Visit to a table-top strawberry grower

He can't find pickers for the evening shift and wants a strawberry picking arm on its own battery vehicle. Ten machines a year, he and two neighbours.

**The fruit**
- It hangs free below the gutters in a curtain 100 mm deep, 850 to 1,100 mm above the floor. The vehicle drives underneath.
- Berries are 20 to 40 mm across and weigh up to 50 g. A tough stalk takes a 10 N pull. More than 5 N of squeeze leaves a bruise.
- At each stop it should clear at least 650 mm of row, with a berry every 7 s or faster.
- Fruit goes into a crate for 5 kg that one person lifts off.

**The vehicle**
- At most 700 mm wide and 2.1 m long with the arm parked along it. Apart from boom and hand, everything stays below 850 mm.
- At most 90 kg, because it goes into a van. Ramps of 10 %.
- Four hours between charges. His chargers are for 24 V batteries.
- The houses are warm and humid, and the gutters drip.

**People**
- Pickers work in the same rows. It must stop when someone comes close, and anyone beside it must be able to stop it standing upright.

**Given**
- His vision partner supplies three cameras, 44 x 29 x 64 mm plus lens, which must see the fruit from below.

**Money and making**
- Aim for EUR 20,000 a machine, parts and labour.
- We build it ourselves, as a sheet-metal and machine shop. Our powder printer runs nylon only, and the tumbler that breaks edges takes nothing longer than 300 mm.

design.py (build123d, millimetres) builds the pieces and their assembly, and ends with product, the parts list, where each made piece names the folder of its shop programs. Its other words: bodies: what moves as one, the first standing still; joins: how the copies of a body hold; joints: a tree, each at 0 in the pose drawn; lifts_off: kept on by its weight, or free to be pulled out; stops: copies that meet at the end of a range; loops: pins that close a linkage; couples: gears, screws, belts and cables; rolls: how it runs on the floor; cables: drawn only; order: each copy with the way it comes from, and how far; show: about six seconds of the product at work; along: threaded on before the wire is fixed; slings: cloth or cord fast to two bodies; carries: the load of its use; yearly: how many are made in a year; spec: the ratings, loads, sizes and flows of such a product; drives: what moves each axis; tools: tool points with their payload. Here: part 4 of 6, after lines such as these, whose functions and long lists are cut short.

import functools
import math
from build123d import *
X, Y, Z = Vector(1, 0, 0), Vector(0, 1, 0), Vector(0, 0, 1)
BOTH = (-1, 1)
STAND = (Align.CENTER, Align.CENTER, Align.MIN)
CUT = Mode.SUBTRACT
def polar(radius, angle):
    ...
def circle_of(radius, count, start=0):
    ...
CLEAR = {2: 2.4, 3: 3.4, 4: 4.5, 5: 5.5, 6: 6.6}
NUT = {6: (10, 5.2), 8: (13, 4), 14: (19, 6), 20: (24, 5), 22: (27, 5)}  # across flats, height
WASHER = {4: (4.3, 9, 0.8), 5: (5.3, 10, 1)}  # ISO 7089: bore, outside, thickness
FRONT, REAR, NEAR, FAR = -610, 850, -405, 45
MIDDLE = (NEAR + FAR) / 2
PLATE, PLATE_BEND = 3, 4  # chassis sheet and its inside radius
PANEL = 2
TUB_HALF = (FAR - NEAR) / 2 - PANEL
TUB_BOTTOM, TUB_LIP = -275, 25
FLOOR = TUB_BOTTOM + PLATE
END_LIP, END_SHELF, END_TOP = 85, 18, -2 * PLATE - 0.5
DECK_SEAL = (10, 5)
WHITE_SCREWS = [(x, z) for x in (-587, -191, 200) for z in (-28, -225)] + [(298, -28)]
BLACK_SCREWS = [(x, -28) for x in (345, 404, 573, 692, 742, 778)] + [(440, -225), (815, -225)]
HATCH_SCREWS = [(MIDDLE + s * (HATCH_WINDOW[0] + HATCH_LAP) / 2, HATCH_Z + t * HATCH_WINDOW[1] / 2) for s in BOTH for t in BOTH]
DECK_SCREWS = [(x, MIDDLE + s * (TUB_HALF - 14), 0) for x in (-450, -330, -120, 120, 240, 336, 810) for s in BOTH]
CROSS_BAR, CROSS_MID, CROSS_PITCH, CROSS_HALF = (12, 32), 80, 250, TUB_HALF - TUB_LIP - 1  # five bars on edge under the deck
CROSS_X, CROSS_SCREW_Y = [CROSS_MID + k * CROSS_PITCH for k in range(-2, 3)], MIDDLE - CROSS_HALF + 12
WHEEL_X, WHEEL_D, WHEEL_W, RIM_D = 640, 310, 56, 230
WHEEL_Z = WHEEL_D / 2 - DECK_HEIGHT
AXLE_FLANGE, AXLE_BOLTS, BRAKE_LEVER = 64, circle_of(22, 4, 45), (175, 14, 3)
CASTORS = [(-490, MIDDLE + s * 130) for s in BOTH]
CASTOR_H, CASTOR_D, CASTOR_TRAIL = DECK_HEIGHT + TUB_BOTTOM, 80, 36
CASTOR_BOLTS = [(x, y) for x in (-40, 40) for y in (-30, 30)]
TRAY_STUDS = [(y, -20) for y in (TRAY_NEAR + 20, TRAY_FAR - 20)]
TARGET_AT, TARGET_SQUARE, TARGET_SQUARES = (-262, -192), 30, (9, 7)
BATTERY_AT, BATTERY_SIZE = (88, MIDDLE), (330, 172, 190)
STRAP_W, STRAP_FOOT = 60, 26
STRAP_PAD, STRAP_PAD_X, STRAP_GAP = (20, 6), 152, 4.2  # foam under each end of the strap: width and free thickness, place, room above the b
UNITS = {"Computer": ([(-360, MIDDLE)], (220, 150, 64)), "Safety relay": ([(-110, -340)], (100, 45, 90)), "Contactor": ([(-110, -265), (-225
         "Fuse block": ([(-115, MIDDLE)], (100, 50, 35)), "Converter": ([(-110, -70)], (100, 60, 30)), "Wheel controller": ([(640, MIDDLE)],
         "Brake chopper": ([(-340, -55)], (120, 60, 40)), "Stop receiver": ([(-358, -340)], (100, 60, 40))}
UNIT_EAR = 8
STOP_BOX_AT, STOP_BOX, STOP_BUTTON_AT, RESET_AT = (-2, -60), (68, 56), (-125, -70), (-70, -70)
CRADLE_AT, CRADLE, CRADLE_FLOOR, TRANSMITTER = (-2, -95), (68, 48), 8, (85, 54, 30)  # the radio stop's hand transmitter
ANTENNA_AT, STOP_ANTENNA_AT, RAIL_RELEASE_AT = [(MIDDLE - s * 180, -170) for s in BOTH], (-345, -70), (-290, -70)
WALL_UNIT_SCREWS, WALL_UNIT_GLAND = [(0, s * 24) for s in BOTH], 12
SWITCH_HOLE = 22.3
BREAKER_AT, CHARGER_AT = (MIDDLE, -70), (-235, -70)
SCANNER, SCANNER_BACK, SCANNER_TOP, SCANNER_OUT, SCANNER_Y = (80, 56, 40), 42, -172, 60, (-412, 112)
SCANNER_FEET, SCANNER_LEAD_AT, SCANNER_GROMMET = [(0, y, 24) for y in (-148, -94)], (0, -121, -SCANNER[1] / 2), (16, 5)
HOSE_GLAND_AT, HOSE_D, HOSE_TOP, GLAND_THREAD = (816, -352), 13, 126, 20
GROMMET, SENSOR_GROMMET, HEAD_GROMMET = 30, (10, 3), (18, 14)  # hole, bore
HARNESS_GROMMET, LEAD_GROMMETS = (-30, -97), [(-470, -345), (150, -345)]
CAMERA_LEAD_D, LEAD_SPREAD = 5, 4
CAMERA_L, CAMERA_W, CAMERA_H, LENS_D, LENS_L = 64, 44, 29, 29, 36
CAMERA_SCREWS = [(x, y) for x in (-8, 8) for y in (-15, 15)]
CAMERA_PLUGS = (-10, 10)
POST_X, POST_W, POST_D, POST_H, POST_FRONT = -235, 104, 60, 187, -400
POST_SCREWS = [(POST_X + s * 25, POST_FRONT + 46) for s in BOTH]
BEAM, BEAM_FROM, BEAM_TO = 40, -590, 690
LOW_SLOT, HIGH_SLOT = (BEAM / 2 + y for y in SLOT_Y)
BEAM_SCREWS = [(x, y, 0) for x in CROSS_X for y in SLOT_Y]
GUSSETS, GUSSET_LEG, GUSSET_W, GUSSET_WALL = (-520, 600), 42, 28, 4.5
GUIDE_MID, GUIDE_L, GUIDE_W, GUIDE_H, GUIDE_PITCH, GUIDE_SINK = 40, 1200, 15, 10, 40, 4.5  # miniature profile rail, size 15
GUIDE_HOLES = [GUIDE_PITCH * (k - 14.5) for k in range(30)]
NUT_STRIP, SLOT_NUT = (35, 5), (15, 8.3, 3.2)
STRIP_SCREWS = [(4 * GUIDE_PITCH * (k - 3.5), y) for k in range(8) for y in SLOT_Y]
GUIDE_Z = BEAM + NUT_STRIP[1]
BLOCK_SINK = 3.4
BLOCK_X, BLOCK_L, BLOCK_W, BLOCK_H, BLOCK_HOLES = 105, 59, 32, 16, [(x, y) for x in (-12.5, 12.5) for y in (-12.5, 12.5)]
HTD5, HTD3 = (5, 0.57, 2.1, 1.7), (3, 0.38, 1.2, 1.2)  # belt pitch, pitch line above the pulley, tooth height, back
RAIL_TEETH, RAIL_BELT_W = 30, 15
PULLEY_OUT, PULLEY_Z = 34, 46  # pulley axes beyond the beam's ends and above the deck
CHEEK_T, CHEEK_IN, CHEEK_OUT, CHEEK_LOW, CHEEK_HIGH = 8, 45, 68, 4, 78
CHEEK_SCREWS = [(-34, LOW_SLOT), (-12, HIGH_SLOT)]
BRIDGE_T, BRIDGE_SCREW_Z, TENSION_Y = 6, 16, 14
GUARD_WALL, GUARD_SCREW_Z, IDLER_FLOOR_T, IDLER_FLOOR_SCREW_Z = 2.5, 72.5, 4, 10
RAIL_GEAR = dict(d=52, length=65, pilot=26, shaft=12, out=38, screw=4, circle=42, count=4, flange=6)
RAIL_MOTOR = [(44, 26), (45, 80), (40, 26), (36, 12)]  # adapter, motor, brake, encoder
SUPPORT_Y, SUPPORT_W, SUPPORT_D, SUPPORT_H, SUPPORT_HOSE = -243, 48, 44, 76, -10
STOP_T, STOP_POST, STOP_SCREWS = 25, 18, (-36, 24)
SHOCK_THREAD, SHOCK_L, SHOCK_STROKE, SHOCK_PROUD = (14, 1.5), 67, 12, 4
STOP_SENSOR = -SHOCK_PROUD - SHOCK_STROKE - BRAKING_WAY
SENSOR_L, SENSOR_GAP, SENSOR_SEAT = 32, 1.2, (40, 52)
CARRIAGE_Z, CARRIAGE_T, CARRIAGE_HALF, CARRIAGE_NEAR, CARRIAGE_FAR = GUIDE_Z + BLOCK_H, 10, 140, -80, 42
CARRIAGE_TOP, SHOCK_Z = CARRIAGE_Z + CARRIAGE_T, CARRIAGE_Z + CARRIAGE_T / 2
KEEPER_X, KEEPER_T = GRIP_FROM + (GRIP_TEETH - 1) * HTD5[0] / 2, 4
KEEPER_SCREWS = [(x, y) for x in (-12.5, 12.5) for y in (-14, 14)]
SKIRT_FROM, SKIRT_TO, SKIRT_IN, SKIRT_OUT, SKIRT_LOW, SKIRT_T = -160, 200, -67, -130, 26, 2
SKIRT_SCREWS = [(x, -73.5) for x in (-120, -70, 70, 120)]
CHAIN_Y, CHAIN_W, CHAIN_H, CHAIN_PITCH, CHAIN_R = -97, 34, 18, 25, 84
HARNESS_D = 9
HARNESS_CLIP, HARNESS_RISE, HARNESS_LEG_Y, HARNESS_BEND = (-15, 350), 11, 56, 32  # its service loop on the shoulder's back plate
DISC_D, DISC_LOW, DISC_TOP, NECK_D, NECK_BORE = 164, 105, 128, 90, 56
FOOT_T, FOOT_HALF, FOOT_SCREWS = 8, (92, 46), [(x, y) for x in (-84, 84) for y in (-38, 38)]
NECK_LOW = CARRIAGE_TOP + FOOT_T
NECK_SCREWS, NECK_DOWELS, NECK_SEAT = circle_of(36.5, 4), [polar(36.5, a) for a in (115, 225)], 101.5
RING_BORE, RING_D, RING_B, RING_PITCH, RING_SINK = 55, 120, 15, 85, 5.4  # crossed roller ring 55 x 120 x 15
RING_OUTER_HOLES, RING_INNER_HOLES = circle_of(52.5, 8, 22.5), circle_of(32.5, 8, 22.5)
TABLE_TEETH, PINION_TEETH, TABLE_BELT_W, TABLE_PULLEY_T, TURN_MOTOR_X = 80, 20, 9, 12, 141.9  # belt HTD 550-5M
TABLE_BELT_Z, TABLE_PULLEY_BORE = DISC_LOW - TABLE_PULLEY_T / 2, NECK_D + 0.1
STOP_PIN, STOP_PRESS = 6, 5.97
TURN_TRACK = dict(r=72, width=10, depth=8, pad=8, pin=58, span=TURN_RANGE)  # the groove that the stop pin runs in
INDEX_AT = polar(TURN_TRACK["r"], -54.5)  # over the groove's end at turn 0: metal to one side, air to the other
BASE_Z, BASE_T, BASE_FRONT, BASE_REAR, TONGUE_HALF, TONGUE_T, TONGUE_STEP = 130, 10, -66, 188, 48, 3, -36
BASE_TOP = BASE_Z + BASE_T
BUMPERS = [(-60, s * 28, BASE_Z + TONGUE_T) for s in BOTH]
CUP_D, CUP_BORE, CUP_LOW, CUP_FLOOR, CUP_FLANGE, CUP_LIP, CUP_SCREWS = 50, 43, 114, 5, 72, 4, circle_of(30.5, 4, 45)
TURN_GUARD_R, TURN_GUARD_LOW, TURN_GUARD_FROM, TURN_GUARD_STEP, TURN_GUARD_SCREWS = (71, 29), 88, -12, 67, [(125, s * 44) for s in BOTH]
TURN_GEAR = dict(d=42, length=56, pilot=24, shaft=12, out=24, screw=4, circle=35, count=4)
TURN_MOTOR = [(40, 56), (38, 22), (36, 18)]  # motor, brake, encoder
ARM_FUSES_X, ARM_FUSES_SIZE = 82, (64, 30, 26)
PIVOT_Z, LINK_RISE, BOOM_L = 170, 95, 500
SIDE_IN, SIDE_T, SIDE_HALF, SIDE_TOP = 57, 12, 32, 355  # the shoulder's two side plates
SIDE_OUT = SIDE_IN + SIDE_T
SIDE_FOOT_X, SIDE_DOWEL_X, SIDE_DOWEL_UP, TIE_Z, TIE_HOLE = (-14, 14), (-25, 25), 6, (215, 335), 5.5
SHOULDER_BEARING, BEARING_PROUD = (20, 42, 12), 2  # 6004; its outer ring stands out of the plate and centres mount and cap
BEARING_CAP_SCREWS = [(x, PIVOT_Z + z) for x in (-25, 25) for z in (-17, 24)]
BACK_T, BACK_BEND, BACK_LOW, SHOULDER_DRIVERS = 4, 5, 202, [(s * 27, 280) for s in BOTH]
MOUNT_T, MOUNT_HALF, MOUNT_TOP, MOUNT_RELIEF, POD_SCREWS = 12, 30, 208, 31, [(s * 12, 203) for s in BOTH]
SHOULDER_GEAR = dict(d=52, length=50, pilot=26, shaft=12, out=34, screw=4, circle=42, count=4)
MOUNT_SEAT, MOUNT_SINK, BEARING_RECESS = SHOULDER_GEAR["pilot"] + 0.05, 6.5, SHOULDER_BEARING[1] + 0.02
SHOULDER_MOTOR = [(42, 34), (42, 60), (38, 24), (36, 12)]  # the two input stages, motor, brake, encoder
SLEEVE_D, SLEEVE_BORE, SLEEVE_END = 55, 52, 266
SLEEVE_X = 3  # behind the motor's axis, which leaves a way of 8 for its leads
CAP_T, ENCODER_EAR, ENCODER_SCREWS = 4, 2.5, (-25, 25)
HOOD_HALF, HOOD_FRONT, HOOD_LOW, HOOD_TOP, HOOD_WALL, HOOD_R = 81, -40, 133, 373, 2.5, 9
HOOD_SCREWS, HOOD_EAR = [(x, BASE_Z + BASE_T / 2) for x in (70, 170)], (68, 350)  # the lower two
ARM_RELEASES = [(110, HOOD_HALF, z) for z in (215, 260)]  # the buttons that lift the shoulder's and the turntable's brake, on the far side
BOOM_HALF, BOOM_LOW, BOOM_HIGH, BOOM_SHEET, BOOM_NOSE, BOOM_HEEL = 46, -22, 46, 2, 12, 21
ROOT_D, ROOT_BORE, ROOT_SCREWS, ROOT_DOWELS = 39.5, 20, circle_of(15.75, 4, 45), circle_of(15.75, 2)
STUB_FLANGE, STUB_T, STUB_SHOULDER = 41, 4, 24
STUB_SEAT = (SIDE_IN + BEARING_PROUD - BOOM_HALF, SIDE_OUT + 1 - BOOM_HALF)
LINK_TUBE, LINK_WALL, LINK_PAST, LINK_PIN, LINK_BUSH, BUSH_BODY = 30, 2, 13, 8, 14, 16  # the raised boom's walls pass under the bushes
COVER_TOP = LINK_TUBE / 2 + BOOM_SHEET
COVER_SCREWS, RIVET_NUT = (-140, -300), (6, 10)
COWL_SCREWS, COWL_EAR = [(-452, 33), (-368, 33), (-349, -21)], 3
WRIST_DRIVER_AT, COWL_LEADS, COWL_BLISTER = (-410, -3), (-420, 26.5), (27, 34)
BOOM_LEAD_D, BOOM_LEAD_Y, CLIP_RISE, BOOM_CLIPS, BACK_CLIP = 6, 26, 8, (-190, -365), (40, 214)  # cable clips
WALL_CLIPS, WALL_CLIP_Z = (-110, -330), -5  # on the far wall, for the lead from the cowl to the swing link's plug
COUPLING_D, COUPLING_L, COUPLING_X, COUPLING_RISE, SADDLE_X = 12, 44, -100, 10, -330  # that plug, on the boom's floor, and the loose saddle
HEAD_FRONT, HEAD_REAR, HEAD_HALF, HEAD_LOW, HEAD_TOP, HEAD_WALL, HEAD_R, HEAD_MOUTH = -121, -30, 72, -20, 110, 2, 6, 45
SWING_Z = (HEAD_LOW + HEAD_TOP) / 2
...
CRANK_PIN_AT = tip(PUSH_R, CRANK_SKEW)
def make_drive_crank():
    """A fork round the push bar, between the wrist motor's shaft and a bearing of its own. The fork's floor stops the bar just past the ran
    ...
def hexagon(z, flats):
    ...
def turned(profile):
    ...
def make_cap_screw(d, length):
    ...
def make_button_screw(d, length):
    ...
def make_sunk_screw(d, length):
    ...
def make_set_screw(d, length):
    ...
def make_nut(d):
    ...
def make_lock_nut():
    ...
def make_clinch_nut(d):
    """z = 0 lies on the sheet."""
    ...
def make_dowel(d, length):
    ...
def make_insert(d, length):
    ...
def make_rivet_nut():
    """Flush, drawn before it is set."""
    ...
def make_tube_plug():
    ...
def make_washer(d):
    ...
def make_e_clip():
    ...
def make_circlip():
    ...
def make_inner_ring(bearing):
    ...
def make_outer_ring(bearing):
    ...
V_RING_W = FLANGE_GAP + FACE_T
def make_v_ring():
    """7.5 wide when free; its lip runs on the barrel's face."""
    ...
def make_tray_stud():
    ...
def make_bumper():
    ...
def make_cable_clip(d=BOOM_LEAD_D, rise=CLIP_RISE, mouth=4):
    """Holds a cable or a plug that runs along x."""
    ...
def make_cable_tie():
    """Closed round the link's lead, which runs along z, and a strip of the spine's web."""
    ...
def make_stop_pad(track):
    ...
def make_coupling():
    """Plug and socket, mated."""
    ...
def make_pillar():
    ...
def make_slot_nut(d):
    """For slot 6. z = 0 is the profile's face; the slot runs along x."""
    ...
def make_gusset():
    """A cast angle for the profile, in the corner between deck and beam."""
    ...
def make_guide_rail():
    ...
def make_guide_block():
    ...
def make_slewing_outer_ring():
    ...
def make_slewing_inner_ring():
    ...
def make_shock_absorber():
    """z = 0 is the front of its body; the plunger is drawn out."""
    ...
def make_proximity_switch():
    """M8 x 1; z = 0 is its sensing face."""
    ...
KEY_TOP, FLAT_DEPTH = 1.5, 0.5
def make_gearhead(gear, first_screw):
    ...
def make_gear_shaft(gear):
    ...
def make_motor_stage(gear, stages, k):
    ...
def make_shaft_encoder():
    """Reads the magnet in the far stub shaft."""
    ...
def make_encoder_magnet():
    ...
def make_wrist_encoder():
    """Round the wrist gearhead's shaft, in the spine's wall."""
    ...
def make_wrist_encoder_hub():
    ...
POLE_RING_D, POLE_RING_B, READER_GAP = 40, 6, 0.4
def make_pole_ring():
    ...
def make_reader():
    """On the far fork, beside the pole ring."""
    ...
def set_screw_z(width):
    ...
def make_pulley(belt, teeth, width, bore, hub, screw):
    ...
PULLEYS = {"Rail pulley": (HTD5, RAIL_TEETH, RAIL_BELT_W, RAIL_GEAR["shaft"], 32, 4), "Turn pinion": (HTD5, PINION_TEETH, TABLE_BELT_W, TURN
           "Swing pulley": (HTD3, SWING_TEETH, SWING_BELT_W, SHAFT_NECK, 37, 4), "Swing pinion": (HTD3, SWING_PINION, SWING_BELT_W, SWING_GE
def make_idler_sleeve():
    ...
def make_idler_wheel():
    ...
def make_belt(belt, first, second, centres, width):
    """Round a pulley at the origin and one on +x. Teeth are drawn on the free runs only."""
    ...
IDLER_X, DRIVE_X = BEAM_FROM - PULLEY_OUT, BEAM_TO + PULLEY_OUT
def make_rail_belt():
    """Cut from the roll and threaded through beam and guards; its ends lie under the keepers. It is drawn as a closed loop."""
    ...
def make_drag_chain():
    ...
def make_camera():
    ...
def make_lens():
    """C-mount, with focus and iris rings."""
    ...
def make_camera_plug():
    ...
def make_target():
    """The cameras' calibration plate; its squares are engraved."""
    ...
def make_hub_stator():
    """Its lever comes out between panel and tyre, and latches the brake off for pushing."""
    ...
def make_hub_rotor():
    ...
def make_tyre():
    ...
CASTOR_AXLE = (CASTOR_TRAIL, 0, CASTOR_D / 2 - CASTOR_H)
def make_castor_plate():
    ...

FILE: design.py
def make_castor_fork():
    x, _, z = CASTOR_AXLE
    with BuildPart() as fork:
        add(turned([(6.05, -8), (29, -8), (32, -13), (32, -15.5), (6.05, -15.5)]))
        for s in BOTH:
            extrude(outline(side(s * 20), [(-22, -14), (22, -14), (x + 16, z - 13, 12), (x - 10, z - 13, 12)]), 2.5, dir=s * Y)
            bosses([(x, s * 22.5, z)], s * Y, 16, 6)
        bosses([(x, -20, z)], Y, 10, 40)
    return fork.part


def make_castor_wheel():
    half = [(5.05, 19.9), (11, 19.9), (11, 8), (26, 8), (28, 15), (CASTOR_D / 2, 15, 5)]
    return turned(half + [(r, -z, *c) for r, z, *c in half[::-1]])


# ---- Electrics in the chassis
BATTERY_POSTS = [(s * 135, 50) for s in BOTH]
TERMINAL_H = 10


def make_battery():
    length, width, height = BATTERY_SIZE
    with BuildPart() as battery:
        extrude(panel(level(0), (-length / 2, length / 2), (-width / 2, width / 2), 8), height)
        chamfer(battery.faces().sort_by(Axis.Z)[-1].edges(), 2)
        bosses([(*p, height) for p in BATTERY_POSTS], Z, 18, TERMINAL_H)
    return battery.part


def make_strap_pad():
    """Drawn free: the strap squeezes it on the battery."""
    with BuildPart() as pad:
        Box(STRAP_PAD[0], STRAP_W, STRAP_PAD[1], align=STAND)
    return pad.part


def make_unit(size):
    """A case with two ears, and a row of terminals on top."""
    length, width, height = size
    with BuildPart() as unit:
        extrude(panel(level(0), (-length / 2, length / 2), (-width / 2, width / 2), 3), height)
        extrude(panel(level(0), (-length / 2 - 2 * UNIT_EAR, length / 2 + 2 * UNIT_EAR), (-width / 2, width / 2), 3), PANEL)
        block((5 - length / 2, length / 2 - 5), (-7, 7), (height, height + TERMINAL_H))
        holes(unit_screws(size), Z, CLEAR[4], PANEL)
    return unit.part


SWITCH_DEPTH = 45


def switch_barrel():
    return [(0, -SWITCH_DEPTH), (10, -SWITCH_DEPTH), (10, -14), (11, -14), (11, 0), (15, 0), (15, 6)]


def make_stop_button():
    return turned([*switch_barrel(), (10, 8), (10, 18), (20, 20), (20, 31, 6), (0, 33)])


def make_reset_button():
    return turned([*switch_barrel(), (11, 6), (11, 9, 1), (0, 9)])


def make_release_button():
    """Sunk in its collar, so that nothing presses it by chance."""
    return turned([*switch_barrel(), (11, 6), (11, 3), (0, 3)])


def make_antenna():
    return turned([(0, -14), (11, -14), (11, 0), (23, 0), (23, 16, 8), (0, 16)])


def wall_unit(width, height, depth):
    """A case that is screwed to an end wall from inside, with its lead's gland through the wall; x is upright."""
    with BuildPart() as case:
        extrude(panel(level(0), (-height / 2, height / 2), (-width / 2, width / 2), 6), depth)
        fillet(case.faces().sort_by(Axis.Z)[-1].edges(), 3)
        bosses([(0, 0, 0)], -Z, WALL_UNIT_GLAND, 10)
        holes([(*p, 0) for p in WALL_UNIT_SCREWS], Z, 5, 9)
    return case.part


def make_stop_box():
    """Brings the front button out past the idler's housing."""
    width, depth = STOP_BOX
    with BuildPart() as box:
        add(wall_unit(width, width, depth))
        holes([(0, 0, depth)], -Z, SWITCH_HOLE, SWITCH_DEPTH)
    return box.part


TRANSMITTER_SEAT = Location(Plane((CRADLE_FLOOR - CRADLE[0] / 2, 0, CRADLE[1] - 5 - TRANSMITTER[2] / 2), Y, X))


def transmitter_plan(plane, play):
    return panel(plane, *[(-size / 2 - play, size / 2 + play) for size in TRANSMITTER[1:]], 6 + play)


def make_cradle():
    """Holds and charges the transmitter while nobody wears it."""
    width, depth = CRADLE
    with BuildPart() as cradle:
        add(wall_unit(width, width, depth))
        extrude(transmitter_plan(Plane(TRANSMITTER_SEAT), 0.3), width, mode=CUT)
    return cradle.part


def make_transmitter():
    """Whoever works near the robot wears it on the belt, and can stop it standing upright and out of its way."""
    with BuildPart() as transmitter:
        extrude(transmitter_plan(level(0), 0), TRANSMITTER[0])
        with Locations((0, 0, TRANSMITTER[0])):
            add(turned([(0, 0), (9, 0), (9, 8), (15, 9), (15, 18, 4), (0, 19)]))
    return transmitter.part


def make_scanner():
    """z = 0 is its top, and it looks along x. Its window hangs under the case and sweeps 135 degrees each way, 140 above the floor."""
    width, height, window = SCANNER
    with BuildPart() as scanner:
        extrude(panel(level(0), (-SCANNER_BACK, width - SCANNER_BACK), (-width / 2, width / 2), 6), -height)
        bosses([(-SCANNER_BACK, 0, -height / 2)], -X, WALL_UNIT_GLAND, 10)
        holes([(*p, 0) for p in WALL_UNIT_SCREWS], -Z, 5, 9)
        with Locations(toward((0, 0, -height), -Z)):
            Cone(width / 2 - 7, width / 2 - 14, window, align=STAND)
    return scanner.part


def make_deck_seal():
    """Drawn free: the deck squeezes it to 3.5."""
    with BuildPart() as seal:
        Box(DECK_SEAL[0], 2 * (TUB_HALF - TUB_LIP), DECK_SEAL[1], align=STAND)
    return seal.part


def make_main_switch():
    with BuildPart() as switch:
        add(turned([*switch_barrel(), (13, 10), (0, 10)]))
        extrude(bar(level(10), (-11, 0), (11, 0), 7), 14)
    return switch.part


def make_charge_socket():
    with BuildPart() as socket:
        add(turned([*switch_barrel(), (0, 6)]))
        holes([(*p, 6) for p in circle_of(4, 3)], -Z, 2.5, 12)
    return socket.part


GLAND_L = 28


def make_gland():
    with BuildPart() as gland:
        add(turned([(HOSE_D / 2, -10), (GLAND_THREAD / 2, -10), (GLAND_THREAD / 2, 5), (12, 5), (12, GLAND_L, 4), (HOSE_D / 2, GLAND_L)]))
        extrude(hexagon(0, NUT[GLAND_THREAD][0] + 1), 5)
        holes([(0, 0, 0)], Z, HOSE_D, 5)
    return gland.part


def make_grommet(hole, bore, wall):
    r, lip = hole / 2, min(0.1 * hole, 3)
    return turned([(bore / 2, 0.8 * lip), (r + lip, 0.8 * lip, lip / 2), (r + lip, 0), (r, 0), (r, -wall), (r + 0.7 * lip, -wall), (r, -wall - 0.8 * lip), (bore / 2, -wall - 0.8 * lip)])


def make_lead_grommet():
    """Split, so that it closes round leads that have their plugs on, and grips them."""
    with BuildPart() as grommet:
        add(make_grommet(GROMMET, 0, PLATE))
        holes([(u * LEAD_SPREAD, v * LEAD_SPREAD, PLATE) for u in BOTH for v in BOTH], -Z, CAMERA_LEAD_D + 0.1, 4 * PLATE)
    return grommet.part


# ---- Places of the drives and of screws that share a seat
PIVOT = TURRET * Pos(0, 0, PIVOT_Z)
SHAFT = SWING * Pos(-SWING_X, 0, 0) * toward((0, 0, 0), X)
CHEEK_Y = (BEAM + CHEEK_T) / 2
RAIL_DRIVE = DRIVE_END * toward((PULLEY_OUT, -BEAM / 2 - CHEEK_T, PULLEY_Z), Y)
RAIL_PULLEY = DRIVE_END * toward((PULLEY_OUT, 0, PULLEY_Z), -Y)
IDLER = IDLE_END * toward((PULLEY_OUT, 0, PULLEY_Z), Y)
TURN_DRIVE = TURRET * toward((TURN_MOTOR_X, 0, CUP_LOW + CUP_FLOOR), -Z)
TURN_PINION = TURRET * Pos(TURN_MOTOR_X, 0, TABLE_BELT_Z)
GEARHEAD_SEAT = toward((0, -SIDE_OUT - MOUNT_T, 0), Y)
SHOULDER_DRIVE = PIVOT * GEARHEAD_SEAT
SWING_DRIVE = HEAD * toward((BULKHEAD, *SWING_MOTOR_AT), X)
SWING_PINION_AT = HEAD * toward((SWING_BELT_X, *SWING_MOTOR_AT), X)
SWING_PULLEY = SHAFT * Pos(0, 0, SWING_BELT_X) * Rot(0, 0, 90)
WRIST_DRIVE = SWING * toward((COLLAR_FLOOR, 0, WRIST_MOTOR_Z), X)
FORKED_CRANK = DRIVE_CRANK * Rot(CRANK_SKEW, 0, 0)
SERVO = PALM * Pos(0, 0, PALM_DECK[1])
FINGERS = [PALM * Rot(0, 180, 0), PALM]
STUBS = [BOOM * toward((0, s * BOOM_HALF, 0), s * Y) for s in BOTH]
WHEELS = [CAR * toward((WHEEL_X, MIDDLE + s * TUB_HALF, WHEEL_Z), s * Y) for s in BOTH]
CASTOR_PLACES = [CAR * Pos(*p, TUB_BOTTOM) for p in CASTORS]
PANEL_PLACES = [CAR * Pos(0, y, 0) for y in (NEAR, FAR - PANEL)]
STOP_BOX_PLACE, CRADLE_PLACE = (CAR * Location(Plane(at, Z, s * X)) for at, s in zip(((FRONT, *STOP_BOX_AT), (REAR, *CRADLE_AT)), BOTH))
SCANNERS = [CAR * at * SCANNER_SEAT for at in SCANNER_BRACKETS]
SCANNER_FOOT_SEATS = [CAR * at * toward(p, X) for at in SCANNER_BRACKETS for p in SCANNER_FEET]
HATCH_SEATS = [CAR * toward((REAR, *p), X) for p in HATCH_SCREWS]
ANTENNAS = [CAR * toward((x, *at), s * X) for x, at, s in zip((FRONT, REAR), ANTENNA_AT, BOTH)]
BUTTON, RESET, BREAKER, CHARGER, STOP_ANTENNA = (CAR * toward((REAR, *p), X) for p in (STOP_BUTTON_AT, RESET_AT, BREAKER_AT, CHARGER_AT, STOP_ANTENNA_AT))
RELEASES = [CAR * toward((REAR, *RAIL_RELEASE_AT), X), *[TURRET * toward(p, Y) for p in ARM_RELEASES]]
GLAND = CAR * Pos(*HOSE_GLAND_AT, 0)
BEAM_SEATS = [CAR * toward(p, -Z) for p in BEAM_SCREWS]
STRIP_SEATS = [CAR * Pos(GUIDE_MID + x, y, BEAM) for x, y in STRIP_SCREWS]
CHEEK_SEATS = [end * toward((x, s * BEAM / 2, z), s * Y) for end in (DRIVE_END, IDLE_END) for s in BOTH for x, z in CHEEK_SCREWS]
GUSSET_SEATS = [CAR * toward((x, -BEAM / 2, HIGH_SLOT), -Y) for x in GUSSETS]
STOP_SEATS = [CAR * toward((x + s * u, BEAM / 2, HIGH_SLOT), Y) for x, s in zip(STOP_X, BOTH) for u in STOP_SCREWS]
LINK_PINS = [(TURRET * toward((0, 0, PIVOT_Z + LINK_RISE), Y), SIDE_OUT), (HEAD * toward((0, 0, LINK_RISE), Y), FORK_IN + FORK_T)]
BUSH_SEATS = [[LINK * toward((x, s * LINK_TUBE / 2, 0), s * Y) for s in BOTH] for x in (0, -BOOM_L)]
BACK_CLIPS = [TURRET * Location(Plane((SIDE_HALF + BACK_T, s * BACK_CLIP[0], BACK_CLIP[1]), Z, X)) for s in BOTH]
HARNESS_CLIP_PLACE = TURRET * Location(Plane((SIDE_HALF + BACK_T, *HARNESS_CLIP), Y, X))


def up(height):
    return Pos(0, 0, height)


def behind(sheet):
    """From a seat on a sheet to the seat on its other side."""
    return toward((0, 0, -sheet), -Z)


def under(z, points):
    """Seats of clinch nuts on a sheet's underside."""
    return [CAR * toward((*p[:2], z), -Z) for p in points]


def inside_walls(depth, points):
    """Seats of clinch nuts inside the chassis' sides."""
    return [CAR * driven((x, MIDDLE + s * (TUB_HALF - depth), z), s * Y) for s in BOTH for x, z in points]


def floor_units(name):
    places, size = UNITS[name]
    return [CAR * Pos(*p, FLOOR) * make_unit(size) for p in places]


def set_screw_at(width, radius):
    return toward((radius, 0, set_screw_z(width)), X)


def across_pin(length, y=0, z=0):
    return toward((-length / 2, y, z), X)


if __name__ == "__main__":
    assembly = Compound(children=[
        CAR * make_chassis(),  # Chassis-1
        *[at * make_clinch_nut(5) for at in inside_walls(PLATE, WALL_SCREWS)],  # Wall nut
        *[at * make_clinch_nut(5) for at in under(-2 * PLATE, DECK_SCREWS)],  # Lip nut
        *[at * make_clinch_nut(5) for at in under(TUB_BOTTOM, STRAP_SCREWS + ANGLE_FEET)],  # Floor nut
        *[at * make_clinch_nut(4) for at in under(TUB_BOTTOM, CASE_SCREWS)],  # Case nut
        CAR * make_front_wall(),  # Front wall-1
        *[at * make_clinch_nut(5) for at in inside_walls(2 * PLATE, end_screws(FRONT))],  # Front nut
        *[at * make_clinch_nut(5) for at in [CAR * toward((FRONT + PLATE, *p), X) for p in TRAY_STUDS]],  # Tray nut
        CAR * make_rear_wall(),  # Rear wall-1
        *[at * make_clinch_nut(5) for at in inside_walls(2 * PLATE, end_screws(REAR))],  # Rear nut
        CAR * make_hatch(),  # Hatch-1
        *[at * behind(PLATE) * make_clinch_nut(5) for at in HATCH_SEATS],  # Hatch nut
        *[at * up(PANEL) * make_button_screw(5, 8) for at in HATCH_SEATS],  # Hatch screw
        *[at * make_white_panel() for at in PANEL_PLACES],  # White panel
        *[at * make_black_panel() for at in PANEL_PLACES],  # Black panel
        *[CAR * toward((x, y, z), s * Y) * make_button_screw(5, 10) for s, y in zip(BOTH, (NEAR, FAR)) for x, z in WHITE_SCREWS + BLACK_SCREWS],  # Panel screw
        *[at * make_hub_stator() for at in WHEELS],  # Hub motor stator
        *[at * make_hub_rotor() for at in WHEELS],  # Hub motor rotor
        *[at * make_tyre() for at in WHEELS],  # Tyre
        *[at * driven((*p, -PLATE), Z) * make_cap_screw(6, 10) for at in WHEELS for p in AXLE_BOLTS],  # Wheel screw
        *[at * make_castor_plate() for at in CASTOR_PLACES],  # Castor plate
        *[at * make_castor_fork() for at in CASTOR_PLACES],  # Castor fork
        *[at * toward(CASTOR_AXLE, Y) * make_castor_wheel() for at in CASTOR_PLACES],  # Castor wheel
        *[at * Pos(*p, PLATE) * make_cap_screw(6, 16) for at in CASTOR_PLACES for p in CASTOR_BOLTS],  # Castor screw
        *[at * toward((*p, -PLATE), -Z) * make_lock_nut() for at in CASTOR_PLACES for p in CASTOR_BOLTS],  # Castor nut
        CAR * BATTERY * make_battery(),  # Battery-1
        *[CAR * at * make_gusset() for at in BATTERY_ANGLES],  # Battery angle
        *[CAR * Pos(*p) * up(GUSSET_WALL) * make_button_screw(5, 10) for p in ANGLE_FEET],  # Angle screw
        CAR * BATTERY * make_battery_strap(),  # Battery strap-1
        *[CAR * BATTERY * toward((s * STRAP_PAD_X, 0, BATTERY_SIZE[2] + STRAP_GAP), -Z) * make_strap_pad() for s in BOTH],  # Strap pad
        *[CAR * Pos(*p) * up(PANEL) * make_button_screw(5, 8) for p in STRAP_SCREWS],  # Strap screw
        *floor_units("Computer"),  # Computer
        *floor_units("Safety relay"),  # Safety relay
        *floor_units("Contactor"),  # Contactor
        *floor_units("Precharge relay"),  # Precharge relay
        *floor_units("Fuse block"),  # Fuse block
        *floor_units("Converter"),  # Converter
        *floor_units("Wheel controller"),  # Wheel controller
        *floor_units("Brake chopper"),  # Brake chopper
        *floor_units("Stop receiver"),  # Stop receiver
        *[CAR * Pos(*p) * up(PANEL) * make_button_screw(4, 8) for p in CASE_SCREWS],  # Case screw
        STOP_BOX_PLACE * make_stop_box(),  # Stop box-1
        STOP_BOX_PLACE * up(STOP_BOX[1]) * make_stop_button(),  # Stop box button-1
        CRADLE_PLACE * make_cradle(),  # Transmitter cradle-1
        CRADLE_PLACE * TRANSMITTER_SEAT * make_transmitter(),  # Stop transmitter-1
        *[at * driven((*p, -PLATE), Z) * make_button_screw(5, 10) for at in (STOP_BOX_PLACE, CRADLE_PLACE) for p in WALL_UNIT_SCREWS],  # Wall unit screw
        *[CAR * at * make_scanner_bracket() for at in SCANNER_BRACKETS],  # Scanner bracket
        *[at * behind(PLATE) * make_clinch_nut(5) for at in SCANNER_FOOT_SEATS],  # Scanner bracket nut
        *[at * up(PLATE) * make_button_screw(5, 10) for at in SCANNER_FOOT_SEATS],  # Scanner bracket screw
        *[at * make_scanner() for at in SCANNERS],  # Scanner
        *[at * Pos(*p, PLATE) * make_button_screw(5, 10) for at in SCANNERS for p in WALL_UNIT_SCREWS],  # Scanner screw
        *[CAR * at * toward(SCANNER_LEAD_AT, X) * make_grommet(*SCANNER_GROMMET, PLATE) for at in SCANNER_BRACKETS],  # Scanner grommet
        *[at * make_antenna() for at in ANTENNAS],  # Antenna
        STOP_ANTENNA * make_antenna(),  # Stop antenna-1
        BUTTON * make_stop_button(),  # Stop button-1
        RESET * make_reset_button(),  # Reset button-1
        BREAKER * make_main_switch(),  # Main switch-1
        CHARGER * make_charge_socket(),  # Charge socket-1
        *[at * behind(PLATE) * make_nut(22) for at in [*ANTENNAS, BUTTON, RESET, BREAKER, CHARGER, STOP_ANTENNA]],  # Switch nut
        *[at * make_release_button() for at in RELEASES],  # Release button
        *[at * behind(t) * make_nut(22) for at, t in zip(RELEASES, (PLATE, HOOD_WALL, HOOD_WALL))],  # Release button nut
        GLAND * make_gland(),  # Hose gland-1
        GLAND * behind(PLATE) * make_nut(GLAND_THREAD),  # Gland nut-1
        *[CAR * Pos(x - s * (END_SHELF - DECK_SEAL[0] / 2), MIDDLE, END_TOP) * make_deck_seal() for x, s in zip((FRONT, REAR), BOTH)],  # Deck seal
        CAR * make_deck(),  # Deck-1
        *[at * make_clinch_nut(5) for at in under(-PLATE, DECK_FEET)],  # Deck nut
        *[at * make_clinch_nut(4) for at in under(-PLATE, SUPPORT_FEET + CHAIN_FEET)],  # Small deck nut
        *[CAR * Pos(*p) * make_button_screw(5, 10) for p in DECK_SCREWS],  # Deck screw

        *[CAR * Pos(x, 0, -PLATE) * make_cross_member() for x in CROSS_X],  # Cross member
        *[CAR * Pos(x, CROSS_SCREW_Y, 0) * make_button_screw(5, 12) for x in CROSS_X],  # Cross member screw
        CAR * Pos(*HARNESS_GROMMET, 0) * make_grommet(GROMMET, HARNESS_D, PLATE),  # Harness grommet-1
        *[CAR * Pos(*p, 0) * make_lead_grommet() for p in LEAD_GROMMETS],  # Lead grommet
        *[CAR * Pos(*p) * make_grommet(*SENSOR_GROMMET, 2 * PLATE) for p in SENSOR_HOLES],  # Sensor grommet
        CAR * make_tray(),  # Tray-1
        *[CAR * toward((FRONT, *p), -X) * make_tray_stud() for p in TRAY_STUDS],  # Tray stud
        CAR * Pos(*TARGET_AT, 0) * make_target(),  # Calibration plate-1
        CAR * make_camera_post(),  # Camera post-1
        *[at * make_clinch_nut(5) for at in [CAR * Pos(*p, PLATE) for p in POST_SCREWS] + under(POST_H - PLATE, bracket_feet(1))],  # Post nut
        *[CAR * driven((*p, -PLATE), Z) * make_button_screw(5, 8) for p in POST_SCREWS],  # Post screw
        CAR * BRACKET_PLACES[0] * make_left_camera_bracket(),  # Left camera bracket-1
        *[CAR * at * make_camera_bracket() for at in BRACKET_PLACES[1:]],  # Camera bracket
        *[CAR * Pos(*p) * up(PLATE) * make_button_screw(5, 8) for k in range(3) for p in bracket_feet(k)],  # Bracket screw
        *[at * make_camera() for at in CAMERAS],  # Camera
        *[at * toward((0, CAMERA_L / 2, CAMERA_H / 2), Y) * make_lens() for at in CAMERAS],  # Lens
        *[at * toward((x, -CAMERA_L / 2, CAMERA_H / 2), -Y) * make_camera_plug() for at in CAMERAS for x in CAMERA_PLUGS],  # Camera plug
        *[at * driven((*p, -PLATE), Z) * make_cap_screw(3, 6) for at in CAMERAS for p in CAMERA_SCREWS],  # Camera screw
        CAR * make_beam(),  # Beam-1
        *[at * make_slot_nut(5) for at in BEAM_SEATS + CHEEK_SEATS + GUSSET_SEATS + STOP_SEATS],  # Slot nut
        *[at * up(PLATE + CROSS_BAR[1]) * make_cap_screw(5, 40) for at in BEAM_SEATS],  # Beam screw
        *[CAR * Pos(x, -BEAM / 2, 0) * make_gusset() for x in GUSSETS],  # Gusset
        *[at * up(GUSSET_WALL) * make_button_screw(5, 10) for at in GUSSET_SEATS + [CAR * Pos(*p) for p in GUSSET_FEET]],  # Gusset screw
        CAR * Pos(GUIDE_MID, 0, GUIDE_Z) * make_nut_strip(),  # Nut strip-1
        *[at * make_slot_nut(4) for at in STRIP_SEATS],  # Top slot nut
        *[at * up(NUT_STRIP[1]) * make_sunk_screw(4, 10) for at in STRIP_SEATS],  # Strip screw
        CAR * Pos(GUIDE_MID, 0, GUIDE_Z) * make_guide_rail(),  # Guide rail-1
        *[CAR * Pos(s * BLOCK_X, 0, GUIDE_Z) * make_guide_block() for s in BOTH],  # Guide block
        *[CAR * Pos(GUIDE_MID + x, 0, GUIDE_Z + GUIDE_H - GUIDE_SINK) * make_cap_screw(3, 10) for x in GUIDE_HOLES],  # Guide screw
        DRIVE_END * Pos(0, -CHEEK_Y, 0) * make_motor_cheek(),  # Motor cheek-1
        DRIVE_END * Pos(0, CHEEK_Y, 0) * make_plain_cheek(),  # Plain cheek-1
        *[IDLE_END * Pos(0, s * CHEEK_Y, 0) * make_idler_cheek() for s in BOTH],  # Idler cheek
        *[at * up(CHEEK_T) * make_washer(5) for at in CHEEK_SEATS],  # Cheek washer
        *[at * up(CHEEK_T + WASHER[5][2]) * make_cap_screw(5, 14) for at in CHEEK_SEATS],  # Cheek screw
        *[end * make_end_bridge() for end in (DRIVE_END, IDLE_END)],  # End bridge
        *[end * driven((CHEEK_OUT + BRIDGE_T, *p), -X) * make_cap_screw(4, 12) for end in (DRIVE_END, IDLE_END) for p in BRIDGE_SCREWS],  # Bridge screw
        *[end * make_pulley_guard() for end in (DRIVE_END, IDLE_END)],  # Pulley guard
        *[end * toward((CHEEK_OUT, 0, GUARD_SCREW_Z), X) * make_insert(4, 6) for end in (DRIVE_END, IDLE_END)],  # Guard insert
        *[end * toward((CHEEK_OUT + BRIDGE_T, 0, GUARD_SCREW_Z), X) * make_button_screw(4, 12) for end in (DRIVE_END, IDLE_END)],  # Guard screw
        IDLE_END * make_idler_floor(),  # Idler floor-1
        IDLE_END * toward((CHEEK_OUT, 0, IDLER_FLOOR_SCREW_Z), X) * make_insert(4, 6),  # Idler floor insert-1
        IDLE_END * toward((CHEEK_OUT + BRIDGE_T, 0, IDLER_FLOOR_SCREW_Z), X) * make_button_screw(4, 12),  # Idler floor screw-1
        RAIL_DRIVE * make_gearhead(RAIL_GEAR, 45),  # Rail gearhead-1
        RAIL_DRIVE * make_gear_shaft(RAIL_GEAR),  # Rail gear shaft-1
        RAIL_DRIVE * make_motor_stage(RAIL_GEAR, RAIL_MOTOR, 0),  # Rail motor flange-1
        RAIL_DRIVE * make_motor_stage(RAIL_GEAR, RAIL_MOTOR, 1),  # Rail motor-1
        RAIL_DRIVE * make_motor_stage(RAIL_GEAR, RAIL_MOTOR, 2),  # Rail brake-1
        RAIL_DRIVE * make_motor_stage(RAIL_GEAR, RAIL_MOTOR, 3),  # Rail encoder-1
        *[RAIL_DRIVE * Pos(*p, CHEEK_T - 4) * make_cap_screw(4, 12) for p in gear_screws(RAIL_GEAR)],  # Rail motor screw
        RAIL_PULLEY * make_pulley(*PULLEYS["Rail pulley"]),  # Rail pulley-1
        RAIL_PULLEY * set_screw_at(RAIL_BELT_W, RAIL_GEAR["shaft"] / 2 + KEY_TOP + 8) * make_set_screw(4, 8),  # Rail set screw-1
        DRIVE_END * Pos(PULLEY_OUT, SUPPORT_Y, 0) * make_motor_support(),  # Motor support-1
        *[CAR * Pos(*p, 5) * make_button_screw(4, 12) for p in SUPPORT_FEET],  # Support screw
        IDLER * make_idler_axle(),  # Idler axle-1
        IDLER * make_idler_sleeve(),  # Idler sleeve-1
        IDLER * make_idler_wheel(),  # Idler wheel-1
        *[IDLER * Rot(a, 0, 0) * up(BEAM / 2 + CHEEK_T) * make_idler_cap() for a in (0, 180)],  # Idler cap
        *[IDLER * Rot(a, 0, 0) * up(BEAM / 2 + CHEEK_T + PLATE) * make_button_screw(5, 10) for a in (0, 180)],  # Idler cap screw
        *[IDLE_END * driven((CHEEK_OUT + BRIDGE_T, s * TENSION_Y, PULLEY_Z), -X) * make_cap_screw(4, 45) for s in BOTH],  # Tension screw
        CAR * toward((IDLER_X, 0, PULLEY_Z), -Y) * make_rail_belt(),  # Rail belt-1
        *[at * make_stop_block() for at in STOPS],  # Stop block
        *[at * up(STOP_T) * make_cap_screw(5, 30) for at in STOP_SEATS],  # Stop screw
        *[at * toward((-SHOCK_PROUD, 0, SHOCK_Z), -X) * make_shock_absorber() for at in STOPS],  # Shock absorber
        *[at * toward((STOP_POST, 0, SHOCK_Z), X) * make_nut(SHOCK_THREAD[0]) for at in STOPS],  # Shock absorber nut
        *[at * Pos(STOP_SENSOR, 0, CARRIAGE_Z - SENSOR_GAP) * make_proximity_switch() for at in STOPS],  # Limit switch
        *[at * toward((STOP_SENSOR, 0, SENSOR_SEAT[0]), -Z) * make_nut(8) for at in STOPS],  # Limit switch nut
        CAR * make_carriage(),  # Carriage-1
        *[CAR * Pos(s * BLOCK_X + x, y, CARRIAGE_TOP - BLOCK_SINK) * make_cap_screw(3, 10) for s in BOTH for x, y in BLOCK_HOLES],  # Block screw
        *[CAR * Pos(s * KEEPER_X, 0, CARRIAGE_TOP) * make_belt_keeper() for s in BOTH],  # Belt keeper
        *[CAR * Pos(s * KEEPER_X + x, y, CARRIAGE_TOP + KEEPER_T) * make_button_screw(4, 12) for s in BOTH for x, y in KEEPER_SCREWS],  # Keeper screw
        CAR * make_skirt(),  # Skirt-1
        *[at * make_clinch_nut(4) for at in under(CARRIAGE_TOP, CHAIN_HEADS)],  # Skirt nut
        *[CAR * Pos(*p, CARRIAGE_TOP + SKIRT_T) * make_button_screw(4, 10) for p in SKIRT_SCREWS],  # Skirt screw
        CAR * Pos(0, CHAIN_Y, 0) * make_drag_chain(),  # Drag chain-1
        *[CAR * Pos(*p, z + 3) * make_button_screw(4, 8) for z, points in ((0, CHAIN_FEET), (CARRIAGE_TOP + SKIRT_T, CHAIN_HEADS)) for p in points],  # Chain screw
        TABLE * make_turntable_foot(),  # Turntable foot-1
        *[TABLE * Pos(*p, NECK_LOW) * make_cap_screw(5, 16) for p in FOOT_SCREWS],  # Foot screw
        *[TABLE * Pos(*p, CARRIAGE_TOP - 6) * make_dowel(4, 20) for p in NECK_DOWELS],  # Neck dowel
        TABLE * make_turntable_disc(),  # Turntable disc-1
        TABLE * up(DISC_LOW - TABLE_PULLEY_T) * make_turntable_pulley(),  # Turntable pulley-1
        *[TABLE * Pos(*p, NECK_SEAT) * make_cap_screw(5, 30) for p in NECK_SCREWS],  # Neck screw
        *[TABLE * Pos(*polar(TURN_TRACK["r"], a), DISC_TOP - TURN_TRACK["depth"]) * make_stop_pad(TURN_TRACK) for a in track_ends(TURN_TRACK)],  # Turn stop pad
        TABLE * up(RING_SEAT) * make_slewing_outer_ring(),  # Slewing outer ring-1
        TURRET * up(RING_SEAT) * make_slewing_inner_ring(),  # Slewing inner ring-1
        *[TABLE * Pos(*p, DISC_TOP - RING_SINK) * make_cap_screw(5, 25) for p in RING_OUTER_HOLES],  # Ring screw
        TURRET * make_turntable_hub(),  # Turntable hub-1
        TURRET * make_shoulder_base(),  # Shoulder base-1
        *[TURRET * Pos(*p, BASE_TOP - 5.5) * make_cap_screw(5, 16) for p in RING_INNER_HOLES],  # Base screw
        *[TURRET * driven(p, Z) * make_bumper() for p in BUMPERS],  # Bumper
        TURRET * toward((*INDEX_AT, DISC_TOP + SENSOR_GAP), -Z) * make_proximity_switch(),  # Index switch-1
        TURRET * Pos(*INDEX_AT, BASE_TOP) * make_nut(8),  # Index switch nut-1
        TURRET * Pos(*TURN_PIN_AT, BASE_TOP - 18) * make_dowel(STOP_PIN, 18),  # Turn stop pin-1
        TURRET * ARM_FUSES * make_unit(ARM_FUSES_SIZE),  # Arm fuse block-1
        *[TURRET * Pos(*p) * up(PANEL) * make_button_screw(4, 10) for p in ARM_FUSES_SCREWS],  # Arm fuse block screw
        TURRET * Pos(TURN_MOTOR_X, 0, 0) * make_motor_cup(),  # Motor cup-1
        *[TURRET * Pos(TURN_MOTOR_X + x, y, BASE_TOP + CUP_LIP) * make_washer(4) for x, y in CUP_SCREWS],  # Cup washer
        *[TURRET * Pos(TURN_MOTOR_X + x, y, BASE_TOP + CUP_LIP + WASHER[4][2]) * make_cap_screw(4, 12) for x, y in CUP_SCREWS],  # Cup screw
        TURN_DRIVE * make_gearhead(TURN_GEAR, 45),  # Turn gearhead-1
        TURN_DRIVE * make_gear_shaft(TURN_GEAR),  # Turn gear shaft-1
        TURN_DRIVE * make_motor_stage(TURN_GEAR, TURN_MOTOR, 0),  # Turn motor-1
        TURN_DRIVE * make_motor_stage(TURN_GEAR, TURN_MOTOR, 1),  # Turn brake-1
        TURN_DRIVE * make_motor_stage(TURN_GEAR, TURN_MOTOR, 2),  # Turn encoder-1
        *[TURN_DRIVE * Pos(*p, CUP_FLOOR) * make_button_screw(4, 12) for p in gear_screws(TURN_GEAR)],  # Turn motor screw
        TURN_PINION * make_pulley(*PULLEYS["Turn pinion"]),  # Turn pinion-1
        TURN_PINION * set_screw_at(TABLE_BELT_W, TURN_GEAR["shaft"] / 2 + KEY_TOP + 4) * make_set_screw(4, 4),  # Turn set screw-1
        TURRET * up(TABLE_BELT_Z) * make_belt(HTD5, TABLE_TEETH, PINION_TEETH, TURN_MOTOR_X, TABLE_BELT_W),  # Turn belt-1
        TURRET * make_turn_guard(),  # Turn guard-1
        *[TURRET * Pos(*p, BASE_Z) * make_insert(4, 6) for p in TURN_GUARD_SCREWS],  # Turn guard insert
        *[TURRET * Pos(*p, BASE_TOP) * make_cap_screw(4, 16) for p in TURN_GUARD_SCREWS],  # Turn guard screw
        *[TURRET * Pos(0, s * (SIDE_IN + SIDE_T / 2), 0) * make_side_plate() for s in BOTH],  # Side plate
        *[TURRET * Pos(*p, BASE_TOP + SIDE_DOWEL_UP - 16) * make_dowel(PIN, 16) for p in SIDE_DOWELS],  # Side plate dowel
        *[TURRET * driven((*p, BASE_Z + 5.5), Z) * make_cap_screw(5, 12) for p in SIDE_FEET],  # Side plate screw
        *[at * up(STUB_SEAT[0]) * make_outer_ring(SHOULDER_BEARING) for at in STUBS],  # Shoulder bearing outer ring
        *[at * up(STUB_SEAT[0]) * make_inner_ring(SHOULDER_BEARING) for at in STUBS],  # Shoulder bearing inner ring
        TURRET * make_motor_mount(),  # Motor mount-1
        SHOULDER_DRIVE * make_gearhead(SHOULDER_GEAR, 0),  # Shoulder gearhead-1
        BOOM * GEARHEAD_SEAT * make_gear_shaft(SHOULDER_GEAR),  # Shoulder gear shaft-1
        SHOULDER_DRIVE * make_motor_stage(SHOULDER_GEAR, SHOULDER_MOTOR, 0),  # Shoulder input stages-1
        SHOULDER_DRIVE * make_motor_stage(SHOULDER_GEAR, SHOULDER_MOTOR, 1),  # Shoulder motor-1
        SHOULDER_DRIVE * make_motor_stage(SHOULDER_GEAR, SHOULDER_MOTOR, 2),  # Shoulder brake-1
        SHOULDER_DRIVE * make_motor_stage(SHOULDER_GEAR, SHOULDER_MOTOR, 3),  # Shoulder encoder-1
        *[SHOULDER_DRIVE * Pos(*p, MOUNT_T - MOUNT_SINK) * make_cap_screw(4, 12) for p in gear_screws(SHOULDER_GEAR, 0)],  # Shoulder motor screw
        *[TURRET * driven((x, -SIDE_OUT - MOUNT_T, z), Y) * make_cap_screw(4, 20) for x, z in BEARING_CAP_SCREWS],  # Mount screw
        TURRET * make_bearing_cap(),  # Bearing cap-1
        *[TURRET * driven((x, SIDE_OUT + CAP_T, z), -Y) * make_button_screw(4, 12) for x, z in BEARING_CAP_SCREWS],  # Cap screw
        PIVOT * toward((0, SIDE_OUT + CAP_T, 0), Y) * make_shaft_encoder(),  # Boom encoder-1
        STUBS[1] * up(STUB_SEAT[1]) * make_encoder_magnet(),  # Boom encoder magnet-1
        *[PIVOT * driven((x, SIDE_OUT + CAP_T + ENCODER_EAR, 0), -Y) * make_button_screw(3, 6) for x in ENCODER_SCREWS],  # Encoder screw
        TURRET * make_back_plate(),  # Back plate-1
        *[at * make_cable_clip() for at in BACK_CLIPS],  # Back clip
        HARNESS_CLIP_PLACE * make_cable_clip(HARNESS_D, HARNESS_RISE, HARNESS_D - 2),  # Harness clip-1
        TURRET * make_portal(),  # Portal-1
        *[TURRET * driven((-SIDE_HALF, *p), -X) * make_insert(4, 6) for p in TIES],  # Portal insert
        *[TURRET * driven((SIDE_HALF + BACK_T, *p), -X) * make_cap_screw(4, 75) for p in TIES],  # Tie screw
        TURRET * make_hood(),  # Hood-1
        TURRET * make_hood_tail(),  # Hood tail-1
        *[TURRET * toward((x, s * HOOD_HALF, z), s * Y) * make_button_screw(3, 8) for s in BOTH for x, z in [*HOOD_SCREWS, HOOD_EAR]],  # Hood screw
        TURRET * make_motor_pod(),  # Motor pod-1
        *[TURRET * driven((x, -SIDE_OUT - MOUNT_T - 4, z), Y) * make_cap_screw(3, 12) for x, z in POD_SCREWS],  # Pod screw
        PIVOT * toward((SLEEVE_X, SLEEVE_L - SLEEVE_END, 0), -Y) * make_motor_sleeve(),  # Motor sleeve-1
        PIVOT * toward((SLEEVE_X, -SLEEVE_END, 0), -Y) * make_sleeve_cap(),  # Sleeve cap-1
        BOOM * make_boom(),  # Boom-1
        *[BOOM * Pos(x, s * BOOM_LEAD_Y, BOOM_FLOOR) * make_cable_clip() for x in BOOM_CLIPS for s in BOTH],  # Boom clip
        *[BOOM * toward((x, BOOM_IN, WALL_CLIP_Z), -Y) * make_cable_clip() for x in WALL_CLIPS],  # Boom wall clip
        BOOM * Pos(SADDLE_X, 0, BOOM_FLOOR) * make_cable_clip(COUPLING_D, COUPLING_RISE, 2),  # Boom saddle-1
        *[BOOM * Pos(COUPLING_X + share * COUPLING_L, 0, BOOM_FLOOR) * make_cable_clip(COUPLING_D, COUPLING_RISE, COUPLING_D - 0.8) for share in (0.25, 0.75)],  # Plug clip
        BOOM * toward((COUPLING_X, 0, BOOM_FLOOR + COUPLING_RISE), X) * make_coupling(),  # Link plug-1
        BOOM * toward((0, 0, 0), Y) * make_boom_root(),  # Boom root-1
        *[at * Pos(*p, STUB_T - 16) * make_dowel(4, 16) for at in STUBS for p in ROOT_DOWELS],  # Root dowel
        *[at * make_stub_shaft() for at in STUBS],  # Stub shaft
        *[at * Pos(*p, STUB_T) * make_cap_screw(4, 16) for at in STUBS for p in ROOT_SCREWS],  # Stub screw
        BOOM * toward((-BOOM_L, 0, 0), Y) * make_head_axle(),  # Head axle-1
        *[BOOM * toward((-BOOM_L, s * BOOM_HALF, 0), s * Y) * make_button_screw(6, 12) for s in BOTH],  # Axle screw
        LINK * make_level_link(),  # Level link-1
        *[LINK * toward((s * (BOOM_L / 2 + LINK_PAST) - BOOM_L / 2, 0, 0), s * X) * make_tube_plug() for s in BOTH],  # Tube plug
        *[LINK * Pos(x, 0, LINK_TUBE / 2) * make_rivet_nut() for x in COVER_SCREWS],  # Rivet nut
        *[at * make_shoulder_bush() for at in BUSH_SEATS[0]],  # Shoulder bush
        *[at * make_head_bush() for at in BUSH_SEATS[1]],  # Head bush
        LINK_PINS[0][0] * make_shoulder_pin(),  # Shoulder pin-1
        LINK_PINS[1][0] * make_head_pin(),  # Head pin-1
        *[at * Rot(a, 0, 0) * up(half + 0.15) * make_e_clip() for at, half in LINK_PINS for a in (0, 180)],  # Pin clip
        LINK * make_boom_cover(),  # Boom cover-1
        *[LINK * Pos(x, 0, COVER_TOP) * make_button_screw(4, 12) for x in COVER_SCREWS],  # Cover screw
        LINK * make_cowl(),  # Cowl-1
        LINK * Pos(*COWL_LEADS, COVER_TOP) * make_grommet(*HEAD_GROMMET, BOOM_SHEET),  # Cowl grommet-1
        *[LINK * toward((*p, COVER_TOP - BOOM_SHEET), -Z) * make_clinch_nut(4) for p in COWL_SCREWS],  # Cowl nut
        *[LINK * Pos(*p, COVER_TOP + COWL_EAR) * make_button_screw(4, 8) for p in COWL_SCREWS],  # Cowl screw
        *[HEAD * toward((0, s * FORK_IN, 0), s * Y) * make_outer_ring(HEAD_BEARING) for s in BOTH],  # Head bearing outer ring
        *[HEAD * toward((0, s * FORK_IN, 0), s * Y) * make_inner_ring(HEAD_BEARING) for s in BOTH],  # Head bearing inner ring
        HEAD * make_near_fork(),  # Near fork-1
        HEAD * make_far_fork(),  # Far fork-1
        HEAD * make_bulkhead(),  # Bulkhead-1
        HEAD * toward((BULKHEAD_BACK, *HEAD_LEAD_HOLE), X) * make_grommet(*HEAD_GROMMET, BULKHEAD_T),  # Head grommet-1
        *[HEAD * driven((BULKHEAD, *p), X) * make_cap_screw(4, 16) for p in FORK_SCREWS],  # Fork screw
        HEAD * toward((FACE_BACK, 0, SWING_Z), X) * make_swing_barrel(),  # Swing barrel-1

        *[HEAD * driven((BULKHEAD_BACK, y, SWING_Z + z), -X) * make_cap_screw(3, 12) for y, z in BARREL_SCREWS],  # Barrel screw
        *[SHAFT * up(x) * make_outer_ring(SWING_BEARING) for x in (FACE_BACK, BULKHEAD - SWING_BEARING[2])],  # Swing bearing outer ring
        *[SHAFT * up(x) * make_inner_ring(SWING_BEARING) for x in (FACE_BACK, BULKHEAD - SWING_BEARING[2])],  # Swing bearing inner ring
        SHAFT * up(FACE_BACK + SWING_BEARING[2]) * make_swing_spacer(),  # Swing spacer-1
        *[HEAD * toward((FACE_BACK, *p), X) * make_pillar() for p in PILLARS],  # Pillar
        *[HEAD * driven((BULKHEAD_BACK, *p), -X) * make_button_screw(4, 12) for p in PILLARS],  # Pillar screw
        HEAD * make_face_plate(),  # Face plate-1
        *[HEAD * toward((HEAD_FRONT + SWING_TRACK["depth"], y, SWING_Z + z), -X) * make_stop_pad(SWING_TRACK) for y, z in [polar(SWING_TRACK["r"], a) for a in track_ends(SWING_TRACK)]],  # Swing stop pad
        *[HEAD * driven((HEAD_FRONT, *p), X) * make_button_screw(4, 12) for p in PILLARS[:2]],  # Face screw
        HEAD * driven((HEAD_FRONT, *PILLARS[2]), X) * make_sunk_screw(4, 12),  # Sunk face screw-1
        SWING_DRIVE * make_gearhead(SWING_GEAR, SWING_FIRST_SCREW),  # Swing gearhead-1
        SWING_DRIVE * make_gear_shaft(SWING_GEAR),  # Swing gear shaft-1
        SWING_DRIVE * make_motor_stage(SWING_GEAR, SWING_MOTOR, 0),  # Swing motor-1
        *[HEAD * driven((BULKHEAD_BACK, *p), -X) * make_cap_screw(3, 12) for p in SWING_MOTOR_SCREWS],  # Swing motor screw
        SWING_PINION_AT * make_pulley(*PULLEYS["Swing pinion"]),  # Swing pinion-1
        SWING_PINION_AT * set_screw_at(SWING_BELT_W, SWING_GEAR["shaft"] / 2 - FLAT_DEPTH + 4) * make_set_screw(3, 4),  # Pinion set screw-1
        HEAD * toward((SWING_BELT_X, 0, SWING_Z), X) * Rot(0, 0, SWING_MOTOR_ANGLE) * make_belt(HTD3, SWING_TEETH, SWING_PINION, SWING_CENTRES, SWING_BELT_W),  # Swing belt-1
        HEAD * make_reader(),  # Swing reader-1
        *[HEAD * driven((x, FORK_IN + FORK_T, z), -Y) * make_button_screw(3, 12) for x, z in READER_SCREWS],  # Reader screw
        HEAD * make_head_cover(),  # Head cover-1
        *[HEAD * driven((*p, HEAD_LOW + HEAD_WALL), Z) * make_insert(3, 6) for p in HEAD_LUGS],  # Head cover insert
        HEAD * make_head_floor(),  # Head floor-1
        *[HEAD * driven(p, Z) * make_button_screw(3, 8) for p in HEAD_FLOOR_SCREWS],  # Head cover screw
        SHAFT * make_swing_shaft(),  # Swing shaft-1
        SHAFT * Pos(*SWING_PIN_AT, SHAFT_FRONT - 3.5) * make_dowel(STOP_PIN, 12),  # Swing stop pin-1
        SHAFT * up(FACE_BACK - V_RING_W) * make_v_ring(),  # V-ring-1
        SHAFT * up(BULKHEAD + 0.05) * make_circlip(),  # Circlip-1
        SWING_PULLEY * make_pulley(*PULLEYS["Swing pulley"]),  # Swing pulley-1
        SWING_PULLEY * set_screw_at(SWING_BELT_W, SHAFT_NECK / 2 - SET_DIMPLE[1] + 8) * make_set_screw(4, 8),  # Swing set screw-1
        SHAFT * up(SHAFT_END - POLE_RING_B) * make_pole_ring(),  # Pole ring-1
        SWING * make_link_plate(),  # Link plate-1
        *[SWING * driven((SHELL_HALF, *p), X) * make_button_screw(4, 8) for p in FLANGE_SCREWS],  # Flange screw
        SWING * make_link_shell(),  # Link shell-1
        SWING * make_link_spine(),  # Link spine-1
        SWING * make_pin_cover(),  # Pin cover-1
        SWING * Pos(*LINK_LEAD, LINK_TIE_Z) * make_cable_tie(),  # Link tie-1
        *[SWING * driven((SPINE_OUT, *p), -X) * make_insert(4, 6) for p in SPINE_SCREWS],  # Spine insert
        *[SWING * driven((SHELL_HALF + FLANGE_T, *p), -X) * make_sunk_screw(4, 12) for p in SPINE_SCREWS],  # Spine screw
        SWING * make_collar(),  # Collar-1
        *[SWING * driven((-SPINE_OUT, *p), X) * make_insert(3, 4) for p in COLLAR_SCREWS],  # Collar insert
        *[SWING * driven((-SHELL_HALF - 10, *p), X) * make_cap_screw(3, 16) for p in COLLAR_SCREWS],  # Collar screw
        WRIST_DRIVE * make_gearhead(WRIST_GEAR, WRIST_FIRST_SCREW),  # Wrist gearhead-1
        FORKED_CRANK * toward((COLLAR_FLOOR, 0, 0), X) * make_gear_shaft(WRIST_GEAR),  # Wrist gear shaft-1
        WRIST_DRIVE * make_motor_stage(WRIST_GEAR, WRIST_MOTOR, 0),  # Wrist motor-1
        *[SWING * driven((-SHELL_HALF, *p), -X) * make_sunk_screw(3, 8) for p in WRIST_SCREWS],  # Wrist motor screw
        WRIST_DRIVE * Rot(180, 0, 0) * make_wrist_motor_can(),  # Wrist motor can-1
        SWING * toward((-SPINE_OUT, 0, WRIST_MOTOR_Z), X) * make_wrist_encoder(),  # Wrist encoder-1
        FORKED_CRANK * toward((-SPINE_OUT, 0, 0), X) * make_wrist_encoder_hub(),  # Wrist encoder hub-1
        FORKED_CRANK * make_drive_crank(),  # Drive crank-1
        FORKED_CRANK * toward((CRANK_SET_X, WRIST_GEAR["shaft"] / 2 - FLAT_DEPTH + 5, 0), Y) * make_set_screw(3, 5),  # Crank set screw-1
        FORKED_CRANK * across_pin(30, *CRANK_PIN_AT) * make_dowel(PIN, 30),  # Crank pin-1
        FORKED_CRANK * toward((CRANK_FORK[1], 0, 0), X) * make_dowel(PIN, 16),  # Crank journal-1
        SWING * toward((CRANK_BEARING_X, 0, WRIST_MOTOR_Z), X) * make_outer_ring(CRANK_BEARING),  # Crank bearing outer ring-1
